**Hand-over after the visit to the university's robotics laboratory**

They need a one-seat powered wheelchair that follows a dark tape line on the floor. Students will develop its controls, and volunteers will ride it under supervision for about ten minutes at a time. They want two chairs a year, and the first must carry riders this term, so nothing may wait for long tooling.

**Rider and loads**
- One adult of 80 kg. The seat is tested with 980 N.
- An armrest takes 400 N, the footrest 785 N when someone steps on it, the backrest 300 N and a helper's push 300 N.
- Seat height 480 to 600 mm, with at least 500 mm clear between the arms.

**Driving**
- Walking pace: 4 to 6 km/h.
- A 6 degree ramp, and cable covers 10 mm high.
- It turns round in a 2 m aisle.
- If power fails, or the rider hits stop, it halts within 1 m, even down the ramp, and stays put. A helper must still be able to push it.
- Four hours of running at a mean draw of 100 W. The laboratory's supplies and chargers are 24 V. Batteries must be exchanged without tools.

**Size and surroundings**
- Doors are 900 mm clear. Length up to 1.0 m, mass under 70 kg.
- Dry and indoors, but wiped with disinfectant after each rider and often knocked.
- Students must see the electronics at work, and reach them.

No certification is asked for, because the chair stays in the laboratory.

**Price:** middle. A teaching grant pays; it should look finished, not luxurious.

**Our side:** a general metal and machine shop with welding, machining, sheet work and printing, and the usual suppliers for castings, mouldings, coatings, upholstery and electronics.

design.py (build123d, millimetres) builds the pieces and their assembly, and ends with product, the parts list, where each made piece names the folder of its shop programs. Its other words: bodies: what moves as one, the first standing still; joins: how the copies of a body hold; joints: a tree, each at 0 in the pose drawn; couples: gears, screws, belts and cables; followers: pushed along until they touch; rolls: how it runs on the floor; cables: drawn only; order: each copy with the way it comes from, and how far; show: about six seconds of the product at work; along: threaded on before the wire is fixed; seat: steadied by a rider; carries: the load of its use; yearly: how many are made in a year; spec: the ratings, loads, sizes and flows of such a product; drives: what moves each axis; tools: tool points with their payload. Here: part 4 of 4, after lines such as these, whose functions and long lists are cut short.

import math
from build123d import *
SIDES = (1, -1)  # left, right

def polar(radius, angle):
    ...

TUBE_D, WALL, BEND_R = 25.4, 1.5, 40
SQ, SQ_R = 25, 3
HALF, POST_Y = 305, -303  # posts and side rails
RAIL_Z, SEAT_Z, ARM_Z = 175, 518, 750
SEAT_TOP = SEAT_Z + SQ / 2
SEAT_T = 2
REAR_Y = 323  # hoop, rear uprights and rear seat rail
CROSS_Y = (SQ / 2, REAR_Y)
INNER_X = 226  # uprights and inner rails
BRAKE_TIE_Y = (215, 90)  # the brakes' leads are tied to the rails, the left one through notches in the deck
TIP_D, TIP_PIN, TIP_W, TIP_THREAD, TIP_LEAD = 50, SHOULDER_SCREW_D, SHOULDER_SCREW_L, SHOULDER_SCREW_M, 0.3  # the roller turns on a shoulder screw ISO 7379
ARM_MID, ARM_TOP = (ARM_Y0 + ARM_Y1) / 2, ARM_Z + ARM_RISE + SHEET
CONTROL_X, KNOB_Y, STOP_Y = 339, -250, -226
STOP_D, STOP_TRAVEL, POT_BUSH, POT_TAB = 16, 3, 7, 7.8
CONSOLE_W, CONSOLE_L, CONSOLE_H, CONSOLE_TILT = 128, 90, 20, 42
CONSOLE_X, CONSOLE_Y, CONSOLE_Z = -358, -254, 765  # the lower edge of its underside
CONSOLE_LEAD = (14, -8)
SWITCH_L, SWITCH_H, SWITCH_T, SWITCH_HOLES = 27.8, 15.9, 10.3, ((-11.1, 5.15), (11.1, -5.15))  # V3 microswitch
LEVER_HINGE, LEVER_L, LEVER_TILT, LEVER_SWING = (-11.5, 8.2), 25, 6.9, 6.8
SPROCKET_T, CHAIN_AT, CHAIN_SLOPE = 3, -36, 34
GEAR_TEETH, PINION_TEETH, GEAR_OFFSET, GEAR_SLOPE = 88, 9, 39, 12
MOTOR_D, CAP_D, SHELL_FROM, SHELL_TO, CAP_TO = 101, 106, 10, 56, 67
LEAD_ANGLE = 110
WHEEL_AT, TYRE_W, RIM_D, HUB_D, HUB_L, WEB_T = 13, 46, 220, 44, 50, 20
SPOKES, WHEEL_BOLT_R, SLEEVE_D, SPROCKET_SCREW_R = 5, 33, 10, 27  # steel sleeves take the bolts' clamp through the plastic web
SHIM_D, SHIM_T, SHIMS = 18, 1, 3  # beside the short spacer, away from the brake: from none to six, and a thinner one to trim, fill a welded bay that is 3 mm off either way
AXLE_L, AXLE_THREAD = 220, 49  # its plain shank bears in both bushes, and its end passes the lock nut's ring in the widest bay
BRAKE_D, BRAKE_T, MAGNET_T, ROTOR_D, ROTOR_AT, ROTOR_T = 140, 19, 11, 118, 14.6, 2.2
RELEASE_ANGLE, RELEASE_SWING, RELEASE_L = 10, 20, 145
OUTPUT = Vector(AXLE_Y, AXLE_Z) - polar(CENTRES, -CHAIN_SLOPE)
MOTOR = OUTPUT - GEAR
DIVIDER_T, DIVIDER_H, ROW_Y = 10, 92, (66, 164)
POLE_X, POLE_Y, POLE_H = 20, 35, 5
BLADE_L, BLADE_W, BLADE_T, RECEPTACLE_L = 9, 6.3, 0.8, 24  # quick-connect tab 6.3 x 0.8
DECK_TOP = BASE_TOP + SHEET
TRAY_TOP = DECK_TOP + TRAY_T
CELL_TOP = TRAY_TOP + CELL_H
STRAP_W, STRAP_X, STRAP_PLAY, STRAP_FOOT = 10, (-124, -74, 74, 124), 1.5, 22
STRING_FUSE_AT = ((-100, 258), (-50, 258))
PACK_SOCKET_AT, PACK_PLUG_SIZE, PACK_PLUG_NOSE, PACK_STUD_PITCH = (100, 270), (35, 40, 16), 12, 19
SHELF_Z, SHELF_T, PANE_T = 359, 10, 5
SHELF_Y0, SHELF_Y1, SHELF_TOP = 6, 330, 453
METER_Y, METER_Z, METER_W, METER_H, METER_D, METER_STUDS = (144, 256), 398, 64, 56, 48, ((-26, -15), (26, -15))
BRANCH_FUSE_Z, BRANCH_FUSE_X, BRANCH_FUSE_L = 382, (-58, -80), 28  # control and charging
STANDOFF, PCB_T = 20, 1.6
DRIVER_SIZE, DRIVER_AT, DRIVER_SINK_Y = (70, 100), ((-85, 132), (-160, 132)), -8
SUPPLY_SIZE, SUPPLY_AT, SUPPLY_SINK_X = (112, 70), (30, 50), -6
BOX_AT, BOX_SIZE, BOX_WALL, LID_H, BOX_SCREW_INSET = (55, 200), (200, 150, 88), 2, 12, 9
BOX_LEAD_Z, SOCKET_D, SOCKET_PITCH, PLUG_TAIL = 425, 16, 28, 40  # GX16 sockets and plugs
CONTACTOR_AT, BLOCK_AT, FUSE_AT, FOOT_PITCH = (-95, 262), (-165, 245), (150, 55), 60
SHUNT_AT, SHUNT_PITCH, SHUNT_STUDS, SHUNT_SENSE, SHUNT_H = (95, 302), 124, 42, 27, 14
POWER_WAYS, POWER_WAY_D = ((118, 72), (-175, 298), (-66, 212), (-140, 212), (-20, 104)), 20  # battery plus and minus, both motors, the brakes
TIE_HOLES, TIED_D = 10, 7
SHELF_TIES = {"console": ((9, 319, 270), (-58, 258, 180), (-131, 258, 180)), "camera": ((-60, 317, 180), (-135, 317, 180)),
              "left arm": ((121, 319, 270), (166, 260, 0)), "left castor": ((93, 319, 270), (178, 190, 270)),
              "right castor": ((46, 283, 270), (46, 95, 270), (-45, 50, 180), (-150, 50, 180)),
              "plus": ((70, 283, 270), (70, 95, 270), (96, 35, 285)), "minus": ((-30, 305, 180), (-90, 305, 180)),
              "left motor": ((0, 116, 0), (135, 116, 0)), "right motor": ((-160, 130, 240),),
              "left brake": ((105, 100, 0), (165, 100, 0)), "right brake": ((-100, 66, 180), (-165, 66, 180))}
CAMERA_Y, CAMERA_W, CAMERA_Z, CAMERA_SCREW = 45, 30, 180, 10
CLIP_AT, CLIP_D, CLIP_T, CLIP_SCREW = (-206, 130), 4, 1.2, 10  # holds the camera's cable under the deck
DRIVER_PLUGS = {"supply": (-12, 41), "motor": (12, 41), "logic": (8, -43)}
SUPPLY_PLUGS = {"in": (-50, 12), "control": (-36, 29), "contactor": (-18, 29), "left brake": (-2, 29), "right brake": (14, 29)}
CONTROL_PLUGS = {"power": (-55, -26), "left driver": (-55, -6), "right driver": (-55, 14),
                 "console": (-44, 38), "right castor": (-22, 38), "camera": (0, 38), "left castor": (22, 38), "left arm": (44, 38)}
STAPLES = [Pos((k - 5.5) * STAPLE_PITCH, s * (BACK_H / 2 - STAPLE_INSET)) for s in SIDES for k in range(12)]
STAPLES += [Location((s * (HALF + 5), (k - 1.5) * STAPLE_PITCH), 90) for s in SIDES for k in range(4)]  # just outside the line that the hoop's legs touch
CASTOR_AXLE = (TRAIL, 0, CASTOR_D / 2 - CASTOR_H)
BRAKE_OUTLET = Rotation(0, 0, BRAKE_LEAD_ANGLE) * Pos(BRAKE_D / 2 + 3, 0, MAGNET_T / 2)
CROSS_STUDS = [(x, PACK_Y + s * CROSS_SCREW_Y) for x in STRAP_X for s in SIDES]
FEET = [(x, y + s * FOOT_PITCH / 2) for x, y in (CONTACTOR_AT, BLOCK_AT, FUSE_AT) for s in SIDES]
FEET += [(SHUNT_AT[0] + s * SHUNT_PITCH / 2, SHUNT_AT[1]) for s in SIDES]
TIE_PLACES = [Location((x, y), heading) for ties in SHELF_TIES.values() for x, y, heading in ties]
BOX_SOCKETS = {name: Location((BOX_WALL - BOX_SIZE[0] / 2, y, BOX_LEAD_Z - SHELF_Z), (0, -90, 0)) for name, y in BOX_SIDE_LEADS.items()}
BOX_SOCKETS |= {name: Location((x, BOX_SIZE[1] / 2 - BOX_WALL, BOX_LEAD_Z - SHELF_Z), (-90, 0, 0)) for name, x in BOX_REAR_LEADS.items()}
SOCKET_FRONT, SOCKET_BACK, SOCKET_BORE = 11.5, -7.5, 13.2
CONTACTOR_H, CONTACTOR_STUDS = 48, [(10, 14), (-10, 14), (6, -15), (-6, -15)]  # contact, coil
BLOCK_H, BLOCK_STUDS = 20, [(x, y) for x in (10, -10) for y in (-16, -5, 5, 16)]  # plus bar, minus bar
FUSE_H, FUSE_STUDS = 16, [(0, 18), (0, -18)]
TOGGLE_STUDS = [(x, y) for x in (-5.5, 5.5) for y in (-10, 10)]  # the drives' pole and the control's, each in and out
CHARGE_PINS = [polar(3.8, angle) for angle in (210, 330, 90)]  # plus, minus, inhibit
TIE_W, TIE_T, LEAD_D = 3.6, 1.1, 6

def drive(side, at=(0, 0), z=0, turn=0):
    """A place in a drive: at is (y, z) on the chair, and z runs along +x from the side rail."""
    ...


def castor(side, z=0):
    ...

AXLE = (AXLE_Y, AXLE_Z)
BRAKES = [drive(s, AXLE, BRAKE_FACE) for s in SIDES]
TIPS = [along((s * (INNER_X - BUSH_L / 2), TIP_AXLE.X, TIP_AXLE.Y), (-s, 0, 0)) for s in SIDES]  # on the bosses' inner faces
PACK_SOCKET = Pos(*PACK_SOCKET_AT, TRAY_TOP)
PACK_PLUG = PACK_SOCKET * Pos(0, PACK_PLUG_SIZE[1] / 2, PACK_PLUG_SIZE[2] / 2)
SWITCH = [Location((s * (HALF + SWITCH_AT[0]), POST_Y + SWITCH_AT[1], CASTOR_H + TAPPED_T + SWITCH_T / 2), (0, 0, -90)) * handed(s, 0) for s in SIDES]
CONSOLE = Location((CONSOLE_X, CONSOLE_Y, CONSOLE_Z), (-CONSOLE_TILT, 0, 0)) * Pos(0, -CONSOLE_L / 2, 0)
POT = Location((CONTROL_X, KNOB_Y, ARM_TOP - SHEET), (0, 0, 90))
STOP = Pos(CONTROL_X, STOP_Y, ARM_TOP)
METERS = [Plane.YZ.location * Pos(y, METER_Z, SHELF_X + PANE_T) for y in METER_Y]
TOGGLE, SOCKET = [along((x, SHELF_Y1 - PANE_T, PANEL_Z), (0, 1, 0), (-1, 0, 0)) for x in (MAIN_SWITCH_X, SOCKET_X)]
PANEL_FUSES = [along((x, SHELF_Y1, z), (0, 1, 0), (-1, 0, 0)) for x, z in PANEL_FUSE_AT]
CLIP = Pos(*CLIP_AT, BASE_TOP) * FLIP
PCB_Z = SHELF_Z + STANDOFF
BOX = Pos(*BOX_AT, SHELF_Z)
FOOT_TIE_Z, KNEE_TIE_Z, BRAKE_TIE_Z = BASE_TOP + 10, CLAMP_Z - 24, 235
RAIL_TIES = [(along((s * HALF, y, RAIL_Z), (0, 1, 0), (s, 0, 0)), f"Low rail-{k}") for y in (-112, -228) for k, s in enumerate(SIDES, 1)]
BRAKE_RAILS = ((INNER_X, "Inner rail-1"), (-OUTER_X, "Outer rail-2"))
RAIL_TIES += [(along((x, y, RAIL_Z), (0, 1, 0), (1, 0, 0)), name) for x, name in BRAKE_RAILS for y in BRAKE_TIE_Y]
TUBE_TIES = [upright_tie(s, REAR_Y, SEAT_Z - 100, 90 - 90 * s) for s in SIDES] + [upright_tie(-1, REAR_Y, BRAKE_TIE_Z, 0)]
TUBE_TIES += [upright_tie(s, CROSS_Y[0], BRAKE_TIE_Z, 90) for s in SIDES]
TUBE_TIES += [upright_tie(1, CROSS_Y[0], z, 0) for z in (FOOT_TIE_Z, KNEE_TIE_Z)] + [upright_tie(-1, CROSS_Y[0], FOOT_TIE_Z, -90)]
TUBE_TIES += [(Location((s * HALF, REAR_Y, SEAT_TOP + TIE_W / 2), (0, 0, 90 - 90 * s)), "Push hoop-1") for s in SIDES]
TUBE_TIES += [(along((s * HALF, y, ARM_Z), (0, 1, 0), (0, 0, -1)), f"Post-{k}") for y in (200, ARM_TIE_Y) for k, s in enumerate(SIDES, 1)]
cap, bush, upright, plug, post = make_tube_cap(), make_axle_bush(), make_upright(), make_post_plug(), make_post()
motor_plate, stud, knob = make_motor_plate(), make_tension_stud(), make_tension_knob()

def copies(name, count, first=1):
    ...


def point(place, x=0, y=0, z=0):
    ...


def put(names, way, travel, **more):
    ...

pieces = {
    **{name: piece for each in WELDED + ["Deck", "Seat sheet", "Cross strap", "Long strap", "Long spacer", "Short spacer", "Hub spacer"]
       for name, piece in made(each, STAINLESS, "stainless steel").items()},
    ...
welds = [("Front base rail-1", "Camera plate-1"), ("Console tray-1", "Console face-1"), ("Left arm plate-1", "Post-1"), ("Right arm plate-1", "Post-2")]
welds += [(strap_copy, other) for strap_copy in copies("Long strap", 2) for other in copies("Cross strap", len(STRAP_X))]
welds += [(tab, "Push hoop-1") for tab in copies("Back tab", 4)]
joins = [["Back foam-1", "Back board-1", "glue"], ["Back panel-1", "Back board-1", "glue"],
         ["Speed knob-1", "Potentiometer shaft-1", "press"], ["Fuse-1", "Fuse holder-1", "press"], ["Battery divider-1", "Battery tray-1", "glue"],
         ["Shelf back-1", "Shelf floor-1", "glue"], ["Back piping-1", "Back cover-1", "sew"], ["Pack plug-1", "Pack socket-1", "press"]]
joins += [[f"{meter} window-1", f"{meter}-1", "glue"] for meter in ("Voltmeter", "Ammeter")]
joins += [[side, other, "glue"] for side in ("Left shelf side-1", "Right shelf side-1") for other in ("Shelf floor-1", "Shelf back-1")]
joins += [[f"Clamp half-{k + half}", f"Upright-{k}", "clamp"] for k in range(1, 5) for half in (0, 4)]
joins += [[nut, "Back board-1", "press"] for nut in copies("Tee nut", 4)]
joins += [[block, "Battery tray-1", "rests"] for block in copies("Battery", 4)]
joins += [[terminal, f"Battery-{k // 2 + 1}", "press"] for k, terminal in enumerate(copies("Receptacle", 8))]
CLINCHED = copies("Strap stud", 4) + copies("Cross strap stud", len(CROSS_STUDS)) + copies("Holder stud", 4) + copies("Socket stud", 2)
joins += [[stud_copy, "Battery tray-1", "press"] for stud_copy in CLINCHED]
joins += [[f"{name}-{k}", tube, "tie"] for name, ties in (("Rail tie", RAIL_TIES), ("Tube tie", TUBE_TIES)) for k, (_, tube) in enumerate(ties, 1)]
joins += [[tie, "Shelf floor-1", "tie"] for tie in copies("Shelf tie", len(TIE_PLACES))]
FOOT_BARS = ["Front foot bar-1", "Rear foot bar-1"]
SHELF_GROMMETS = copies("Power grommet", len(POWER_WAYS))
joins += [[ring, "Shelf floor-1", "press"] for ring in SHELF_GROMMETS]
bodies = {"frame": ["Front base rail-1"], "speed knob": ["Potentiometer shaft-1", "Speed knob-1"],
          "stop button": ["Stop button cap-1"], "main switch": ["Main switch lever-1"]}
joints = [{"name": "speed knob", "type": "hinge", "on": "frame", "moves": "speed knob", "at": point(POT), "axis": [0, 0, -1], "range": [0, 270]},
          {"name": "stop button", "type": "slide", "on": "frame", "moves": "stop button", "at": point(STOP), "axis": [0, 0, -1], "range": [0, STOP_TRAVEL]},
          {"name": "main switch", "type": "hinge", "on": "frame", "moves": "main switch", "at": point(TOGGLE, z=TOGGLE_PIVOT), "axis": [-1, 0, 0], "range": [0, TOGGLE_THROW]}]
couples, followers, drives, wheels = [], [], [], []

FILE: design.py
for k, (s, hand) in enumerate(zip(SIDES, ("left", "right")), 1):
    welds += [("Front base rail-1", f"{name}-{k}") for name in ("Outer rail", "Inner rail", "Low rail", "Motor upright", "Gusset", "Tension lug", "Upright")]
    welds += [(f"Inner rail-{k}", other) for other in ("Rear base rail-1", f"Axle bush-{k + 2}", f"Tip strut-{k}", f"Upright-{k + 2}")]
    welds += [(f"Tip strut-{k}", f"Tip boss-{k}"), (f"Brake lug-{k}", "Inner rail-1" if s > 0 else "Outer rail-2"), (f"Post plug-{k}", f"Switch plate-{k}")]
    welds += [(f"Outer rail-{k}", f"Axle bush-{k}"), (f"Outer rail-{k}", f"Tube cap-{k}"), (f"Motor upright-{k}", f"Gusset-{k}"), (f"Motor upright-{k}", f"Low rail-{k}")]
    welds += [(f"Upright-{k}", "Seat cross rail-1"), (f"Upright-{k + 2}", "Seat cross rail-4"), *[(f"Low rail-{k}", bar) for bar in FOOT_BARS]]
    welds += [(f"Seat side rail-{k}", other) for other in (*copies("Seat cross rail", 4), "Push hoop-1", f"Tube cap-{k + 2}")]
    welds += [(f"Post-{k}", other) for other in (f"Post plug-{k}", f"Low rail-{k}", f"Seat side rail-{k}", "Push hoop-1")]
    welds += [(rib, other) for rib in copies("Arm rib", 3, 3 * k - 2) for other in (f"Post-{k}", f"{hand.capitalize()} arm plate-1")]
    welds += [(f"Console bracket-{k}", "Right arm plate-1"), (f"Console bracket-{k}", "Console tray-1")]
    welds += [(f"Console web-{k}", "Right arm plate-1"), (f"Console web-{k}", "Arm rib-4")]
    joins += [[f"Strap pad-{k}", f"Long strap-{k}", "glue"], [f"Tension knob-{k}", f"Tension screw-{k}", "press"]]
    joins += [[f"String fuse-{k}", f"String fuse holder-{k}", "press"]]
    joins += [[ring, f"Wheel centre-{k}", "press"] for ring in copies("Bearing outer ring", 2, 2 * k - 1) + copies("Wheel sleeve", SPOKES, SPOKES * (k - 1) + 1)]
    bodies |= {
        f"{hand} wheel": [f"{name}-{k}" for name in ("Wheel centre", "Tyre", "Sprocket carrier", "Wheel sprocket", "Brake rotor")] + copies("Bearing outer ring", 2, 2 * k - 1)
        + [copy for name in ("Wheel bolt", "Wheel washer", "Wheel sleeve", "Sprocket screw") for copy in copies(name, SPOKES, SPOKES * (k - 1) + 1)],
        f"{hand} brake lever": [f"Brake lever-{k}"],
        f"{hand} tip roller": [f"Tip roller-{k}"],
        f"{hand} output": [f"{name}-{k}" for name in ("Gearbox output", "Motor sprocket", "Sprocket washer", "Sprocket nut")],
        f"{hand} armature": [f"Motor armature-{k}"],
        f"{hand} swivel": [f"{name}-{k}" for name in ("Castor fork", "Top ring", "Middle ring", "Bottom ring", "Trip screw", "Trip nut", "Castor sleeve", "Castor bolt", "Castor nut")]
        + copies("Ring screw", 3, 3 * k - 2),
        f"{hand} castor wheel": [f"Castor wheel-{k}", f"Castor tyre-{k}"],
        f"{hand} castor switch": [f"Castor switch lever-{k}"]}
    for name, on, at, axis in ((f"{hand} wheel", "frame", point(drive(s, AXLE, WHEEL_AT)), [1, 0, 0]),
                               (f"{hand} output", "frame", point(drive(s, OUTPUT, CHAIN_AT)), [1, 0, 0]),
                               (f"{hand} armature", "frame", point(drive(s, MOTOR)), [1, 0, 0]), (f"{hand} swivel", "frame", point(castor(s)), [0, 0, 1]),
                               (f"{hand} castor wheel", f"{hand} swivel", point(castor(s), *CASTOR_AXLE), [1, 0, 0]),
                               (f"{hand} tip roller", "frame", point(TIPS[k - 1], z=TIP_W / 2), [1, 0, 0])):
        joints.append({"name": name, "type": "hinge", "on": on, "moves": name, "at": at, "axis": axis})
    joints.append({"name": f"{hand} castor switch", "type": "hinge", "on": "frame", "moves": f"{hand} castor switch", "at": point(SWITCH[k - 1], *LEVER_HINGE),
                   "axis": [0, 0, -s], "range": [0, LEVER_SWING]})
    joints.append({"name": f"{hand} brake lever", "type": "hinge", "on": "frame", "moves": f"{hand} brake lever", "at": point(BRAKES[k - 1], z=MAGNET_T / 2),
                   "axis": [1, 0, 0], "range": [0, RELEASE_SWING], "holds_by": [f"Brake lever-{k}", f"Brake body-{k}"]})
    couples += [{"follows": f"{hand} output", "drive": f"{hand} wheel", "between": [f"Motor sprocket-{k}", f"Wheel sprocket-{k}"], "belt": f"Chain-{k}"},
                {"follows": f"{hand} armature", "drive": f"{hand} output", "ratio": -GEAR_TEETH / PINION_TEETH,
                 "between": [f"Motor armature-{k}", f"Gearbox output-{k}"], "unit": True}]
    followers.append({"joint": f"{hand} castor switch", "between": [f"Castor switch lever-{k}", f"Trip screw-{k}"], "toward": -1})
    # 0.8 N m at 3000 rpm through 9.78 x 3.67 at 85%; the peak is at 25 A, where each bridge trips itself, driving or braking.
    drives.append({"joint": f"{hand} wheel", "by": [f"Motor shell-{k}", f"Motor armature-{k}"], "rated": 24, "peak": 45, "speed": 500, "brake": True})
    wheels += [[f"{hand} wheel", f"Tyre-{k}"], [f"{hand} castor wheel", f"Castor tyre-{k}"]]
joins += [[a, b, "weld"] for a, b in welds]

ABOVE, BELOW, FRONT, REAR, LEFT, RIGHT = (0, 0, 1), (0, 0, -1), (0, -1, 0), (0, 1, 0), (1, 0, 0), (-1, 0, 0)
CONSOLE_UP = (0, math.sin(math.radians(CONSOLE_TILT)), math.cos(math.radians(CONSOLE_TILT)))
CONSOLE_DOWN = tuple(-v for v in CONSOLE_UP)


def both(name, ways=(LEFT, RIGHT), travel=40, numbers=((1,), (2,))):
    """A step for the left copies and one for the right."""
    return [put([f"{name}-{n}" for n in each], way, travel) for each, way in zip(numbers, ways)]


def post_steps(k):
    return [{"group": f"post {k}", "steps": [{"put": [f"Post-{k}"]}, put(f"Post plug-{k}", BELOW, 40), put(f"Switch plate-{k}", BELOW, 10)]}, put(f"@post {k}", FRONT, 40)]


def wheel_steps(k):
    five = lambda name: copies(name, SPOKES, SPOKES * (k - 1) + 1)
    bearing = lambda n: [f"Bearing outer ring-{n}", f"Bearing inner ring-{n}"]
    outward, inward = (LEFT, RIGHT) if k == 1 else (RIGHT, LEFT)
    return [{"group": f"brake {k}", "steps": [
        {"put": [f"Brake plate-{k}"]}, put([f"Brake {name}-{k}" for name in ("body", "rotor", "lever")], LEFT, 20), put(copies("Brake screw", 3, 3 * k - 2), LEFT, 20)]},
        {"group": f"wheel {k}", "steps": [
            {"put": [f"Wheel centre-{k}", f"Tyre-{k}"]}, put(five("Wheel sleeve"), LEFT, 40), put(bearing(2 * k - 1), RIGHT, 20), put(f"Long spacer-{k}", RIGHT, 30),
            put(f"Hub spacer-{k}", LEFT, 50), put(bearing(2 * k), LEFT, 20), put(f"Short spacer-{k}", LEFT, 20), put(f"Sprocket carrier-{k}", RIGHT, 75),
            put(five("Wheel washer"), LEFT, 20), put(five("Wheel bolt"), LEFT, 45), put(f"Wheel sprocket-{k}", RIGHT, 25), put(five("Sprocket screw"), RIGHT, 25),
            put(f"@brake {k}", RIGHT, 25)]},
        put(f"@wheel {k}", REAR, 330), *[put(shim, BELOW, 30) for shim in copies("Axle shim", SHIMS, SHIMS * (k - 1) + 1)],
        put(f"Axle-{k}", outward, AXLE_L + 5), put(f"Axle nut-{k}", inward, 45), put(f"Anchor screw-{k}", RIGHT, 15),
        put(f"Tip roller-{k}", inward, 25), put(f"Tip screw-{k}", inward, 40)]


def motor_steps(k):
    unit = [f"{name}-{k}" for name in ("Gear case", "Gear cover", "Motor shell", "Motor cap", "Motor grommet", "Motor armature", "Gearbox output", "Output bearing")]
    unit += copies("Motor bearing", 3, 3 * k - 2)
    two = lambda name: copies(name, 2, 2 * k - 1)
    return [put([f"Tension screw-{k}", f"Tension knob-{k}"], BELOW, 50), put(f"Tension nut-{k}", ABOVE, 35), {"group": f"motor {k}", "steps": [
        {"put": unit}, put(f"Motor plate-{k}", LEFT, 80), *[put(copies(name, 3, 3 * k - 2), LEFT, 80) for name in ("Motor lock washer", "Motor screw")],
        put(f"Motor sprocket-{k}", RIGHT, 30), put(f"Sprocket washer-{k}", RIGHT, 20), put(f"Sprocket nut-{k}", RIGHT, 20)]},
        {"put": [f"@motor {k}"], "path": [[0, 60, 0], [200, 0, 0]] if k == 1 else [[-200, 0, 0]]}, {"put": two("Plate bolt"), "path": [[25, 0, 0], [0, -60, 0]]},
        put(two("Plate washer"), RIGHT, 15), put(two("Plate nut"), RIGHT, 15)]


def castor_steps(k):
    """The stem is screwed home through the empty fork; the wheel follows."""
    outward, inward = (LEFT, RIGHT) if k == 1 else (RIGHT, LEFT)
    return [{"group": f"castor {k}", "steps": [
        {"put": [f"Castor head-{k}", f"Castor fork-{k}"]}, put(f"Bottom ring-{k}", FRONT, 90), put(f"Middle ring-{k}", ABOVE, 40),
        put(f"Top ring-{k}", ABOVE, 40), put(copies("Ring screw", 3, 3 * k - 2), ABOVE, 15), put(f"Trip screw-{k}", ABOVE, 25), put(f"Trip nut-{k}", BELOW, 15)]},
        put(f"@castor {k}", BELOW, 40),
        {"group": f"castor wheel {k}", "steps": [{"put": [f"Castor wheel-{k}", f"Castor tyre-{k}"]}, put(f"Castor sleeve-{k}", outward, 40)]},
        put(f"@castor wheel {k}", BELOW, 80), put(f"Castor bolt-{k}", outward, 60), put(f"Castor nut-{k}", inward, 20),
        put([f"Castor switch body-{k}", f"Castor switch lever-{k}"], ABOVE, 30),
        *[put(copies(name, 2, 2 * k - 1), ABOVE, 20) for name in ("Switch lock washer", "Switch screw")]]


def board_steps(board, k):
    return [{"group": f"board {k}", "steps": [{"put": [board]}, put(f"Thermal pad-{k}", ABOVE, 10), put(f"Heat sink-{k}", ABOVE, 10),
                                              put(copies("Sink screw", 2, 2 * k - 1), BELOW, 15)]},
            put(f"@board {k}", ABOVE, 30)]


order = [
    {"put": ["Front base rail-1"]}, put(copies("Inner rail", 2), REAR, 30), put("Rear base rail-1", ABOVE, 40), put(copies("Outer rail", 2), REAR, 40),
    put(copies("Tip strut", 2), REAR, 20), put(copies("Tip boss", 2), BELOW, 30),
    put(copies("Axle bush", 4) + copies("Brake lug", 2), BELOW, 20), put(copies("Tube cap", 2), REAR, 10), put(copies("Tension lug", 2) + ["Camera plate-1"], REAR, 20),
    put(copies("Low rail", 2), FRONT, 30), put(FOOT_BARS, LEFT, 2 * (HALF + SQ)), put(copies("Motor upright", 2), ABOVE, 20), put(copies("Gusset", 2), ABOVE, 100),
    put(copies("Upright", 4), ABOVE, 20), put(copies("Deck nut", 2), ABOVE, 15), put("Deck-1", ABOVE, 340), put(copies("Deck rivet", 4) + copies("Front rivet", 2), ABOVE, 15),
    put(["Seat cross rail-1", "Seat cross rail-4"], ABOVE, 20), *both("Seat side rail"), put(copies("Seat cross rail", 2, 2), ABOVE, 40),
    put(copies("Tube cap", 2, 3), REAR, 10),
    put("Push hoop-1", ABOVE, 20), put(copies("Back tab", 4), FRONT, 20),
    *post_steps(1), *post_steps(2),
    *both("Arm rib", travel=20, numbers=((1, 2, 3), (4, 5, 6))), put("Left arm plate-1", LEFT, 20), put("Right arm plate-1", RIGHT, 20),
    put(copies("Console web", 2), BELOW, 30), put(copies("Console bracket", 2), ABOVE, 20),
    put("Console tray-1", CONSOLE_UP, 20), put("Console face-1", CONSOLE_UP, 10),
    put(copies("Seat nut", 4), ABOVE, 15), put("Line camera-1", BELOW, 30), put(copies("Camera screw", 2), BELOW, 20),
    put("Clip screw-1", ABOVE, 20), put("Cable clip-1", BELOW, 15), put("Clip washer-1", BELOW, 15), put("Clip nut-1", BELOW, 15),
    {"group": "shelf", "steps": [
        {"put": ["Shelf floor-1"]}, put("Left shelf side-1", LEFT, 20), put("Right shelf side-1", RIGHT, 20), put("Shelf back-1", REAR, 20), put(SHELF_GROMMETS, ABOVE, 15),
        put(["Main switch body-1", "Main switch lever-1"], FRONT, 35), put("Main switch nut-1", REAR, 30),
        put("Charge socket-1", FRONT, 20), put("Charge socket nut-1", REAR, 15),
        put(copies("Branch fuse holder", 2), REAR, 40), put(copies("Branch fuse nut", 2), FRONT, 35),
        put(["Contactor-1", "Distribution block-1", "Fuse holder-1", "Shunt-1", "Control box-1"], ABOVE, 100),
        put(copies("Foot screw", len(FEET)), ABOVE, 60), put(copies("Foot nut", len(FEET)), BELOW, 15),
        put(copies("Tap fuse holder", 3), REAR, 40), put(copies("Tap fuse nut", 3), FRONT, 30),
        put(copies("Standoff", 16), ABOVE, 100), put(copies("Standoff screw", 16), BELOW, 25),
        *board_steps("Driver board-1", 1), *board_steps("Driver board-2", 2), *board_steps("Supply board-1", 3), put("Control board-1", ABOVE, 90),
        put(copies("Board screw", 16), ABOVE, 90), put(copies("Box socket", 3), LEFT, 14), put(copies("Box socket", 5, 4), FRONT, 14),
        put(copies("Box socket nut", 3), RIGHT, 12), put(copies("Box socket nut", 5, 4), REAR, 12), put(copies("Box plug", 3), RIGHT, 12),
        put("Box lid-1", ABOVE, 15), put(copies("Lid screw", 4), ABOVE, 25)]},
    {"put": ["@shelf"], "path": [[0, 0, 20], [0, 360, 0]]},
    *both("Clamp half", travel=20, numbers=((1, 3), (2, 4))), *[{"put": [f"Clamp half-{n}"], "path": [[0, 0, -35], [-20 * s, 0, 0]]} for n, s in zip(range(5, 9), SIDES * 2)],
    put(copies("Hanger spacer", 4), BELOW, 30),
    *[step for name, ways, travel in (("Clamp screw", (LEFT, RIGHT), 18), ("Clamp nut", (RIGHT, LEFT), 12), ("Hanger sleeve", (RIGHT, LEFT), 12),
                                      ("Hanger screw", (LEFT, RIGHT), 41), ("Hanger washer", (RIGHT, LEFT), 18), ("Hanger nut", (RIGHT, LEFT), 18))
      for step in both(name, ways, travel, ((1, 3), (2, 4)))],
    put(["Voltmeter-1", "Voltmeter window-1"], LEFT, 40), put(["Ammeter-1", "Ammeter window-1"], LEFT, 40), {"put": copies("Meter nut", 4), "path": [[-32, 0, 0], [0, 0, 90]]},
    *motor_steps(1), *motor_steps(2), *wheel_steps(1), *wheel_steps(2),
    {"put": copies("Chain", 2), "in_place": "wound"},  # laid on open, and closed with its connecting link
    *castor_steps(1), *castor_steps(2),
    put("Grommet-1", CONSOLE_DOWN, 12), put("Display-1", CONSOLE_UP, 30), put(copies("Display screw", 4), CONSOLE_DOWN, 8),
    put(["Stop button body-1", "Stop button cap-1"], ABOVE, 40), put("Stop button nut-1", BELOW, 35),
    put(["Potentiometer body-1", "Potentiometer shaft-1"], BELOW, 40), put("Potentiometer nut-1", ABOVE, 20), put("Speed knob-1", ABOVE, 20),
    put(copies("Box plug", 5, 4), REAR, 60),
    {"put": copies("Rail tie", len(RAIL_TIES)) + copies("Tube tie", len(TUBE_TIES)) + copies("Shelf tie", len(TIE_PLACES)), "in_place": "tied"},
    {"group": "cage", "steps": [{"put": copies("Long strap", 2)}, put(copies("Cross strap", len(STRAP_X)), ABOVE, 110), put(copies("Strap pad", 2), BELOW, 110)]},
    {"group": "pack", "steps": [
        {"put": ["Battery tray-1"]}, put(CLINCHED, BELOW, 30), put("Pack handle-1", REAR, 10), put(copies("Handle screw", 2), FRONT, 15), put("Battery divider-1", ABOVE, 10),
        put(copies("Battery", 2), ABOVE, 100), put(copies("Battery", 2, 3), ABOVE, 100), put("@cage", ABOVE, 110), put(copies("String fuse holder", 2) + ["Pack socket-1"], ABOVE, 30),
        put(copies("Strap nut", 4) + copies("Cross strap nut", len(CROSS_STUDS)) + copies("Holder nut", 4) + copies("Pack socket nut", 2), ABOVE, 15),
        *both("Receptacle", travel=12, numbers=((1, 2, 5, 6), (3, 4, 7, 8))), put(copies("String fuse", 2), ABOVE, 20)]},
    put("@pack", REAR, 500), put(copies("Tray screw", 2), ABOVE, 15), put("Pack plug-1", REAR, 20),
    put("Seat sheet-1", FRONT, 280), put(["Seat screw-1", "Seat screw-3"], ABOVE, 15),
    {"group": "cover", "steps": [{"put": ["Back cover-1"]}, put("Back piping-1", FRONT, 10)]},
    {"group": "backrest", "steps": [{"put": ["Back board-1"]}, put(copies("Tee nut", 4), FRONT, 15), put("Back foam-1", FRONT, 10), put("Back panel-1", REAR, 10),
                                    put("@cover", FRONT, 60), put(copies("Staple", len(STAPLES)), REAR, 10)]},
    put("@backrest", FRONT, 30), put(copies("Back lock washer", 4), REAR, 20), put(copies("Back screw", 4), REAR, 20),
    put("Lap belt-1", ABOVE, 15), put(["Seat screw-2", "Seat screw-4"], ABOVE, 15), put("Fuse-1", ABOVE, 20)]

# Supply rails
#   24 V power: two strings of two 12 V 12 Ah blocks, each with its own 4 mm2 leads and 25 A fuse -> pack plug -> 40 A fuse -> ammeter's shunt -> main switch
#     -> contactor -> distribution block -> both drivers; 27 A rated, 50 A peak, 6 mm2.
#   24 V control: 5 A branch fuse -> the main switch's second pole, which rolling motors cannot feed -> supply board (3.15 A fuse).
#   24 V taps: both of the ammeter's leads, and the lead that charges and reads the drivers' rail, each have a 1 A fuse within 50 mm of the shunt or the plus bar.
#   12 V control: the supply board's step-down converter, 1 A -> control board.
#   5 V logic: a converter module on the control board, 1 A -> controller, display (0.24 A), camera, potentiometer.
#   Stop loop: 12 V -> stop button (left arm plug) -> the switches of both brake levers -> the coils of the contactor (0.25 A) and of the supply board's relay.
#     A charger's plug ties the socket's third contact to minus, which opens both coils' return. So the button, a lifted lever, a charger or the main switch
#     each cut the drives and drop the brakes, whatever the controller does.
# Loads and inputs
#   Left and right motor (13.4 A rated, 25 A peak): driver board 1 and 2, by the twin 2.5 mm2 leads. Each board measures the current in its motor's lead, both ways.
#     There are no encoders: the controller works out each wheel's speed from duty, current and the rail's voltage.
#   Left and right brake (1 A each to lift, then half): the relay and a MOSFET on the supply board, by the two brake leads. The controller drops them at standstill.
#   Contactor: the supply board's contactor lead, which also charges the drivers' rail through 47 ohm and reads it. The controller closes the contactor only on a charged
#     rail, and stops if the rail stays up after a stop (a welded contact), rises over 30 V (a blown fuse) or falls under 21 V (a flat pack).
#   Speed knob: the left arm plug; it gives 0.8 to 4.2 V, and any broken core reads outside that. Display: the console plug. Castor switches and line camera: their plugs.
#   Voltmeter: across the supply board's inlet. Charge socket: the battery's side of the main switch through the other 5 A branch fuse, and the minus bar.
def lead(d, colour, *path):
    """A cable in straight runs, with its corners rounded to four diameters where there is room."""
    path = [Vector(p) for p in path]
    path = [path[0], *[b for a, b, c in zip(path, path[1:], path[2:]) if (b - a).get_angle(c - b) > 0.1], path[-1]]
    ways = [(b - a).normalized() for a, b in zip(path, path[1:])]
    runs = [(b - a).length for a, b in zip(path, path[1:])]
    need = [0, *(4 * d * math.tan(math.radians(a.get_angle(b)) / 2) for a, b in zip(ways, ways[1:])), 0]
    room = [min(1, (run - 1) / max(need[k] + need[k + 1], 1)) for k, run in enumerate(runs)]
    through = [(path[0], ways[0])]
    for k in range(1, len(path) - 1):
        cut = need[k] * min(room[k - 1], room[k])
        through += [(path[k] - ways[k - 1] * cut, ways[k - 1]), (path[k] + ways[k] * cut, ways[k])]
    through.append((path[-1], ways[-1]))
    return {"d": d, "finish": f"{colour} rubber", "through": [["frame", list(p), list(way)] for p, way in through]}


def pole(side, row, end):
    return Vector(side * (POLE_X + RECEPTACLE_L), ROW_Y[row] + end * POLE_Y, CELL_TOP + POLE_H - BLADE_T / 2)


def stud(at, height, place, floor=SHELF_Z):
    return Vector(at[0] + place[0], at[1] + place[1], floor + height + 7)


def plug(at, place, z):
    return Vector(at[0] + place[0], at[1] + place[1], z)


def level(p, z):
    return Vector(p.X, p.Y, z)


UNDER, OVER, TIED_Z = SHELF_Z - SHELF_T - 24, BOX_LEAD_Z + 18, SHELF_Z - SHELF_T - TIED_D / 2
TERMINAL_Z, PLUG_Z = PCB_Z + PCB_T + 5, PCB_Z + PCB_T + 8
FUSE_IN, FUSE_OUT = [stud(FUSE_AT, FUSE_H, at) for at in FUSE_STUDS]
RELAY_IN, RELAY_OUT, *COIL = [stud(CONTACTOR_AT, CONTACTOR_H, at) for at in CONTACTOR_STUDS]
BARS = [stud(BLOCK_AT, BLOCK_H, at) for at in BLOCK_STUDS]
PLUS, MINUS = BARS[:4], BARS[4:]
VOLTS, AMPS = [[Vector(point(meter_place, x, 0, -34)) for x in (-12, 12)] for meter_place in METERS]
SHUNT_ENDS, SHUNT_TAPS = [[plug(SHUNT_AT, (s * x, 0), SHELF_Z + SHUNT_H + z) for s in SIDES] for x, z in ((SHUNT_STUDS, 8), (SHUNT_SENSE, 3))]
SWITCH_IN, SWITCH_OUT, CONTROL_IN, CONTROL_OUT = [Vector(point(TOGGLE, x, y, -26)) for x, y in TOGGLE_STUDS]
CHARGE_PLUS, CHARGE_MINUS, INHIBIT = [Vector(point(SOCKET, at.X, at.Y, SOCKET_BACK - 4.5)) for at in CHARGE_PINS]
PACK_PLUS, PACK_MINUS = [Vector(point(PACK_SOCKET, 8 * s, -PACK_PLUG_SIZE[1] / 2, PACK_PLUG_SIZE[2] / 2)) for s in (-1, 1)]
CHAIR_PLUS, CHAIR_MINUS = [Vector(point(PACK_PLUG, 8 * s, PACK_PLUG_SIZE[1])) for s in (-1, 1)]
FUSE_TAGS = [(Vector(point(holder, 0, 5, -BRANCH_FUSE_L - 2)), Vector(point(holder, z=-BRANCH_FUSE_L - 6))) for holder in PANEL_FUSES]
(CONTROL_FEED, CONTROL_FUSED), (CHARGE_FEED, CHARGE_FUSED), *METER_FUSES, (RAIL_FEED, RAIL_FUSED) = FUSE_TAGS
PLUS_WAY, MINUS_WAY, *MOTOR_WAYS, BRAKE_WAY = [Vector(*at, UNDER) for at in POWER_WAYS]
SLACK = [(x, y, CELL_TOP + z) for x, y, z in ((106, 2, 30), (108, 2, -24), (131, 2, -44), (154, 2, -24), (152, 6, 16))]  # a loop before the pack
COIL_FORK, BEHIND = Vector(-62, 236, OVER), SHELF_Y1 + 22
CORRIDOR = BOX_AT[0] + BOX_SIZE[0] / 2 + 7
CONTROL = {name: plug(BOX_AT, at, PLUG_Z + BOX_WALL) for name, at in CONTROL_PLUGS.items()}
SUPPLY = {name: plug(SUPPLY_AT, at, PLUG_Z) for name, at in SUPPLY_PLUGS.items()}
TAIL = {name: Vector(point(BOX * place, z=PLUG_TAIL)) for name, place in BOX_SOCKETS.items()}


def into_box(name, x):
    """From x to a plug in the box's side wall."""
    return [(x, TAIL[name].Y, BOX_LEAD_Z), TAIL[name]]


def tied(name, reach=20):
    """Straight through each of a lead's ties under the shelf."""
    return [Vector(x, y, TIED_Z) + polar(s * reach, heading) for x, y, heading in SHELF_TIES[name] for s in (-1, 1)]


def out_of_box(name):
    """From a plug in the box's rear wall, down behind the shelf, and through its ties."""
    first, *rest = tied(name)
    return [TAIL[name], (TAIL[name].X, BEHIND, BOX_LEAD_Z), (first.X, BEHIND, TIED_Z), first, *rest]

def beside_upright(side, y, z, way=(1, 0)):
    return Vector(side * INNER_X, y, z) + Vector(way) * (TUBE_D / 2 + LEAD_D / 2 + 0.3)


cables = [
    lead(4, "red", pole(1, 0, -1), pole(1, 0, -1) + (16, 0, 0), pole(1, 0, -1) + (16, -27, -5), pole(-1, 0, -1) + (-16, -27, -5), pole(-1, 0, -1) + (-16, 0, 0), pole(-1, 0, -1)),
    lead(4, "red", pole(1, 1, -1), pole(1, 1, -1) + (16, 0, 0), pole(1, 1, -1) + (16, 27, 0), pole(-1, 1, -1) + (-16, 27, 0), pole(-1, 1, -1) + (-16, 0, 0), pole(-1, 1, -1)),
    lead(5, "red", CHAIR_PLUS, CHAIR_PLUS + (0, 30, 0), (tied("plus")[0].X, CHAIR_PLUS.Y + 30, TIED_Z), *tied("plus"), *SLACK, PLUS_WAY,
         level(PLUS_WAY, FUSE_IN.Z + 20), FUSE_IN + (0, 0, 20), FUSE_IN),
    lead(5, "black", CHAIR_MINUS, CHAIR_MINUS + (0, 36, 0), level(CHAIR_MINUS + (0, 42, 0), UNDER), (20, 312, UNDER + 6), *tied("minus"), MINUS_WAY + (34, 0, 0), MINUS_WAY,
         level(MINUS_WAY, MINUS[3].Z + 20), MINUS[3] + (0, 0, 20), MINUS[3]),
    lead(5, "red", FUSE_OUT, FUSE_OUT + (34, 0, 4), (CORRIDOR, 100, METER_Z + 10), (CORRIDOR, SHUNT_AT[1], METER_Z), SHUNT_ENDS[0]),
    lead(5, "red", SHUNT_ENDS[1], SHUNT_ENDS[1] + (-30, -10, 10), SWITCH_IN + (24, -8, 0), SWITCH_IN),
    lead(5, "red", SWITCH_OUT, SWITCH_OUT + (-10, -16, 22), level(RELAY_IN, SWITCH_OUT.Z + 22), RELAY_IN),
    lead(5, "red", RELAY_OUT, RELAY_OUT + (0, 0, 20), level(PLUS[2], RELAY_OUT.Z + 20), PLUS[2]),
    lead(2.5, "red", SWITCH_IN, SWITCH_IN + (-10, -10, -8), CONTROL_FEED + (0, -9, 0), CONTROL_FEED),
    lead(2.5, "red", CONTROL_FUSED, CONTROL_FUSED + (4, -10, 0), CONTROL_IN + (-4, -12, 0), CONTROL_IN),
    lead(2.5, "red", SWITCH_IN, SWITCH_IN + (-16, -8, 8), CHARGE_FEED + (4, -10, 12), CHARGE_FEED),
    lead(2.5, "red", CHARGE_FUSED, CHARGE_FUSED + (-14, 3, 0), CHARGE_FUSED + (-36, 3, 10), CHARGE_PLUS + (0, -14, 0), CHARGE_PLUS),
    lead(2.5, "black", CHARGE_MINUS, CHARGE_MINUS + (0, -18, 0), MINUS[2] + (-12, 14, 30), MINUS[2]),
    lead(4, "black", SUPPLY["control"], level(SUPPLY["control"], BOX_LEAD_Z), (-100, 120, BOX_LEAD_Z), *into_box("power", -100)),
    lead(4, "black", SUPPLY["contactor"], level(SUPPLY["contactor"], OVER), (COIL_FORK.X, 112, OVER), COIL_FORK),
    *[lead(2, colour, COIL_FORK, level(end, OVER - 8), end) for colour, end in zip(("red", "black"), COIL)],
    lead(4, "red", PLUS[3], PLUS[3] + (2, 18, 6), RAIL_FEED),
    lead(2, "red", RAIL_FUSED, RAIL_FUSED + (6, -10, -2), (-128, 270, OVER - 14), COIL_FORK),
    lead(2, "blue", COIL_FORK, (INHIBIT.X, 285, OVER), INHIBIT + (0, -14, 0), INHIBIT),
    lead(4, "grey", TAIL["camera"], (TAIL["camera"].X, BEHIND + 8, BOX_LEAD_Z), (-10, BEHIND + 8, TIED_Z), *tied("camera"), (-186, REAR_Y, UNDER), (-192, REAR_Y, KNEE_TIE_Z),
         beside_upright(-1, REAR_Y, BRAKE_TIE_Z + 20), beside_upright(-1, REAR_Y, BRAKE_TIE_Z - 20), (-190, 312, RAIL_Z - 19),
         (-196, 260, RAIL_Z - 19), *[point(CLIP, 0, y, CLIP_D / 2 + CLIP_T) for y in (-20, 30)], (-40, 80, CAMERA_Z - 3), (0, CAMERA_Y + CAMERA_W / 2 - 2, CAMERA_Z - 3)),
]
for name, place in BOX_SOCKETS.items():  # from each socket to its plug on the control board
    cables.append(lead(4, "grey", point(BOX * place, z=SOCKET_BACK), point(BOX * place, z=SOCKET_BACK - 14), level(CONTROL[name], BOX_LEAD_Z - 12), CONTROL[name]))
for row, at in enumerate(STRING_FUSE_AT):  # each string's plus lead runs to its fuse, and both its leads to the pack's socket
    fuse_out, fuse_in = [stud(at, FUSE_H, place, TRAY_TOP) for place in FUSE_STUDS]
    plus, minus = [[pole(s, row, 1), pole(s, row, 1) + (s * (19 - 5 * row), 0, 0), pole(s, row, 1) + (s * (19 - 5 * row), 30, 15 - 13 * row)] for s in (-1, 1)]
    cables.append(lead(4, "red", *plus, *[level(fuse_in, plus[-1].Z)] * (1 - row), fuse_in))
    cables.append(lead(4, "red", fuse_out, fuse_out + (0, 0, 30 - 10 * row), (20, fuse_out.Y, fuse_out.Z + 30 - 10 * row), PACK_PLUS + (-30, -22, 6 - 6 * row), PACK_PLUS + (0, -18, 0), PACK_PLUS))
    cables.append(lead(4, "black", *minus, *[(minus[-1].X, 228, minus[-1].Z)] * (1 - row), PACK_MINUS + (0, -22, 30), PACK_MINUS + (0, -16, 0), PACK_MINUS))
for s, colour, source in ((1, "red", CONTROL_OUT), (-1, "black", MINUS[2])):
    inlet = plug(SUPPLY_AT, SUPPLY_PLUGS["in"], TERMINAL_Z) + (-4, 2.5 * s, 0)
    rise = [source + (-6, -12, 0), (-52, 262, OVER)] if s > 0 else [level(source, OVER), (-56, 225, OVER)]
    cables.append(lead(2.5, colour, source, *rise, (-54 + 2 * s, 120, OVER), inlet + (-24, 0, 0), inlet))
    terminal, floor = VOLTS[s > 0], SHELF_Z + 12 + 1.5 * s
    cables.append(lead(2, colour, inlet, inlet + (-14, 0, 0), (-38, 118, floor), (CORRIDOR + 2, 118, floor), terminal + (-11, 0, -6), terminal))
    terminal, tap, (feed, fused) = AMPS[s > 0], SHUNT_TAPS[s < 0], METER_FUSES[s < 0]
    cables.append(lead(3, colour, tap, level(tap, feed.Z), feed))
    cables.append(lead(2, colour, fused, fused + (0, -12 + 2 * s, -4), (CORRIDOR + 4, fused.Y - 12 + 2 * s, fused.Z - 7), terminal + (-8, 0, -6), terminal))
    for k, bar in ((1, 0), (0, 1)):
        inlet, source = plug(DRIVER_AT[k], DRIVER_PLUGS["supply"], TERMINAL_Z) + (4.8 * s, 8, 0), (PLUS if s > 0 else MINUS)[bar]
        cables.append(lead(4, colour, source, *([source + (22, -12, 12)] if bar else []), inlet + (0, 18, 0), inlet))
for k, (s, hand) in enumerate(zip(SIDES, ("left", "right"))):
    logic, outlet = plug(DRIVER_AT[k], DRIVER_PLUGS["logic"], PLUG_Z), plug(DRIVER_AT[k], DRIVER_PLUGS["motor"], TERMINAL_Z) + (0, 8, 0)
    cables.append(lead(4, "grey", logic, level(logic, BOX_LEAD_Z), *[(-116, 104, BOX_LEAD_Z)] * (1 - k), *into_box(f"{hand} driver", -116 - 24 * k)))
    motor_end = Vector(point(drive(s, MOTOR + polar(CAP_D / 2 + 6, LEAD_ANGLE), SHELL_TO + 4 - 6 * s)))
    held = tied(f"{hand} motor")
    to_motor = ([MOTOR_WAYS[k] + (10, -44, 0), *held[:2], *[(x, held[1].Y, TIED_Z - 10) for x in (42, 80)], *held[2:],
                 (195, 110, UNDER + 3), (245, 75, UNDER + 4), motor_end + (-70, -2, 9), motor_end + (-20, 0, 0)] if s > 0 else
                [MOTOR_WAYS[k] + (-4, -32, 0), *held, (-198, 84, UNDER + 2), motor_end + (20, 8, -4)])
    cables.append(lead(7, "black", outlet, level(MOTOR_WAYS[k], TERMINAL_Z), MOTOR_WAYS[k], *to_motor, motor_end))
    brake, way = SUPPLY[f"{hand} brake"], BRAKE_WAY + (0, 3 * s, 0)
    by_rail = BRAKE_RAILS[k][0] + SQ / 2 + LEAD_D / 2 + 0.3
    down = [(s * 192, 66, KNEE_TIE_Z), *[beside_upright(s, CROSS_Y[0], z, (0, 1)) for z in (BRAKE_TIE_Z + 22, BRAKE_TIE_Z - 28)]]
    across = [(by_rail + 3, 42, DECK_TOP + 7), (by_rail, 62, RAIL_Z)] if s > 0 else [(-250, 29, 186), (by_rail, 29, 184), (by_rail, BRAKE_TIE_Y[1] - 15, RAIL_Z)]
    to_brake = [way + (80 if s > 0 else -36, -8, 0), *tied(f"{hand} brake"), *down, *across]
    cables.append(lead(5, "black", brake, level(brake, PLUG_Z + 26), level(way, PLUG_Z + 26), way, *to_brake,
                       (by_rail, BRAKE_TIE_Y[0] + 15, RAIL_Z), point(BRAKES[k] * BRAKE_OUTLET, 7)))
    beside, low = s * (HALF + SQ / 2 + LEAD_D / 2 + 0.3), DECK_TOP + 5
    common, contact = Vector(point(SWITCH[k], -9, -12, 2.4 * s)), Vector(point(SWITCH[k], SWITCH_L / 2 + 8, 4.5))
    fork_off = Vector(beside, POST_Y + 50, RAIL_Z)
    down_the_front = ([(200, 140, UNDER - 6), (240, 80, UNDER - 6), beside_upright(1, CROSS_Y[0], KNEE_TIE_Z + 26) + (1.5, 0, 0),
                       beside_upright(1, CROSS_Y[0], FOOT_TIE_Z - 2)] if s > 0 else
                      [(-176, 40, KNEE_TIE_Z), (-184, 34, low + 30), *[beside_upright(-1, CROSS_Y[0], FOOT_TIE_Z, (0, -1)) + (x, 0, 0) for x in (34, -16)]])
    cables.append(lead(LEAD_D, "black", *out_of_box(f"{hand} castor"), *down_the_front, (s * 270, -24, low),
                       (s * 305, -50, low + 2), (beside + s * 4, -76, low - 4), (beside, -100, RAIL_Z), fork_off, common))
    cables.append(lead(2.5, "red", fork_off, (beside + s * 3, POST_Y, RAIL_Z - 3), contact + (-14 * s, -14, 8), contact + (0, -12, 1), contact))
    by_upright, by_hoop, by_arm = s * (INNER_X + TUBE_D / 2 + LEAD_D / 2 + 0.3), s * (HALF + TUBE_D / 2 + LEAD_D / 2 + 0.3), ARM_Z - TUBE_D / 2 - LEAD_D / 2 - 0.3
    up_the_back = [(s * 202, 258, UNDER), (s * 246, 258, UNDER), (by_upright, REAR_Y, UNDER + 45), (by_upright, REAR_Y, SEAT_Z - 45), (by_hoop, REAR_Y, SEAT_Z - 45),
                   (by_hoop, REAR_Y, by_arm - 3), (by_hoop, 255, by_arm - 3), (s * HALF, 220, by_arm), (s * HALF, -160, by_arm)]
    if s > 0:
        cables.append(lead(LEAD_D, "black", *out_of_box("left arm"), *up_the_back, (CONTROL_X, STOP_Y + 25, ARM_TOP - 36), point(STOP, z=-30)))
        cables.append(lead(3, "black", up_the_back[-1], (CONTROL_X + 22, STOP_Y + 10, ARM_TOP - 30), point(POT, 0, -17, -4)))
    else:
        cables.append(lead(LEAD_D, "black", *out_of_box("console"), *up_the_back, (CONSOLE_X + CONSOLE_LEAD[0], -240, ARM_Z - 26),
                           (CONSOLE_X + CONSOLE_LEAD[0], -312, ARM_Z - 26),
                           point(CONSOLE, *CONSOLE_LEAD, -42), point(CONSOLE, *CONSOLE_LEAD, CONSOLE_H - 14)))

product = {
    "name": "Powered wheelchair, line-following laboratory prototype",
    "yearly": 2,
    "pieces": pieces, "bodies": bodies, "joins": joins, "joints": joints, "couples": couples, "followers": followers, "drives": drives, "cables": cables, "order": order,
    "rolls": {"along": [0, -1, 0], "wheels": wheels},
    "tools": [{"on": "Seat sheet-1", "at": [0, 140, SEAT_TOP + SEAT_T], "payload_kg": 80}],
    "carries": [{"on": ["Seat sheet-1"], "newtons": 980}],
    "seat": "Seat sheet-1",
    "spec": {"grams": 53000, "volts": 24, "watts": 100, "run_hours": 4,
             "loads": [{"on": "Left arm plate-1", "newtons": 400, "way": BELOW}, *[{"on": bar, "newtons": 785, "way": BELOW} for bar in FOOT_BARS],
                       {"on": "Push hoop-1", "newtons": 300, "way": FRONT}, {"on": "Back board-1", "newtons": 300, "way": REAR},
                       {"on": "Console face-1", "newtons": 150, "way": CONSOLE_DOWN}]},
    "show": [{"move": {"speed knob": 150}, "seconds": 0.6}, {"move": {"roll": 700}, "seconds": 2.2},
             {"move": {"left swivel": 180, "right swivel": -180}, "seconds": 1}, {"move": {"roll": 0}, "seconds": 2}, {"move": {"stop button": STOP_TRAVEL}, "seconds": 0.4}],
}
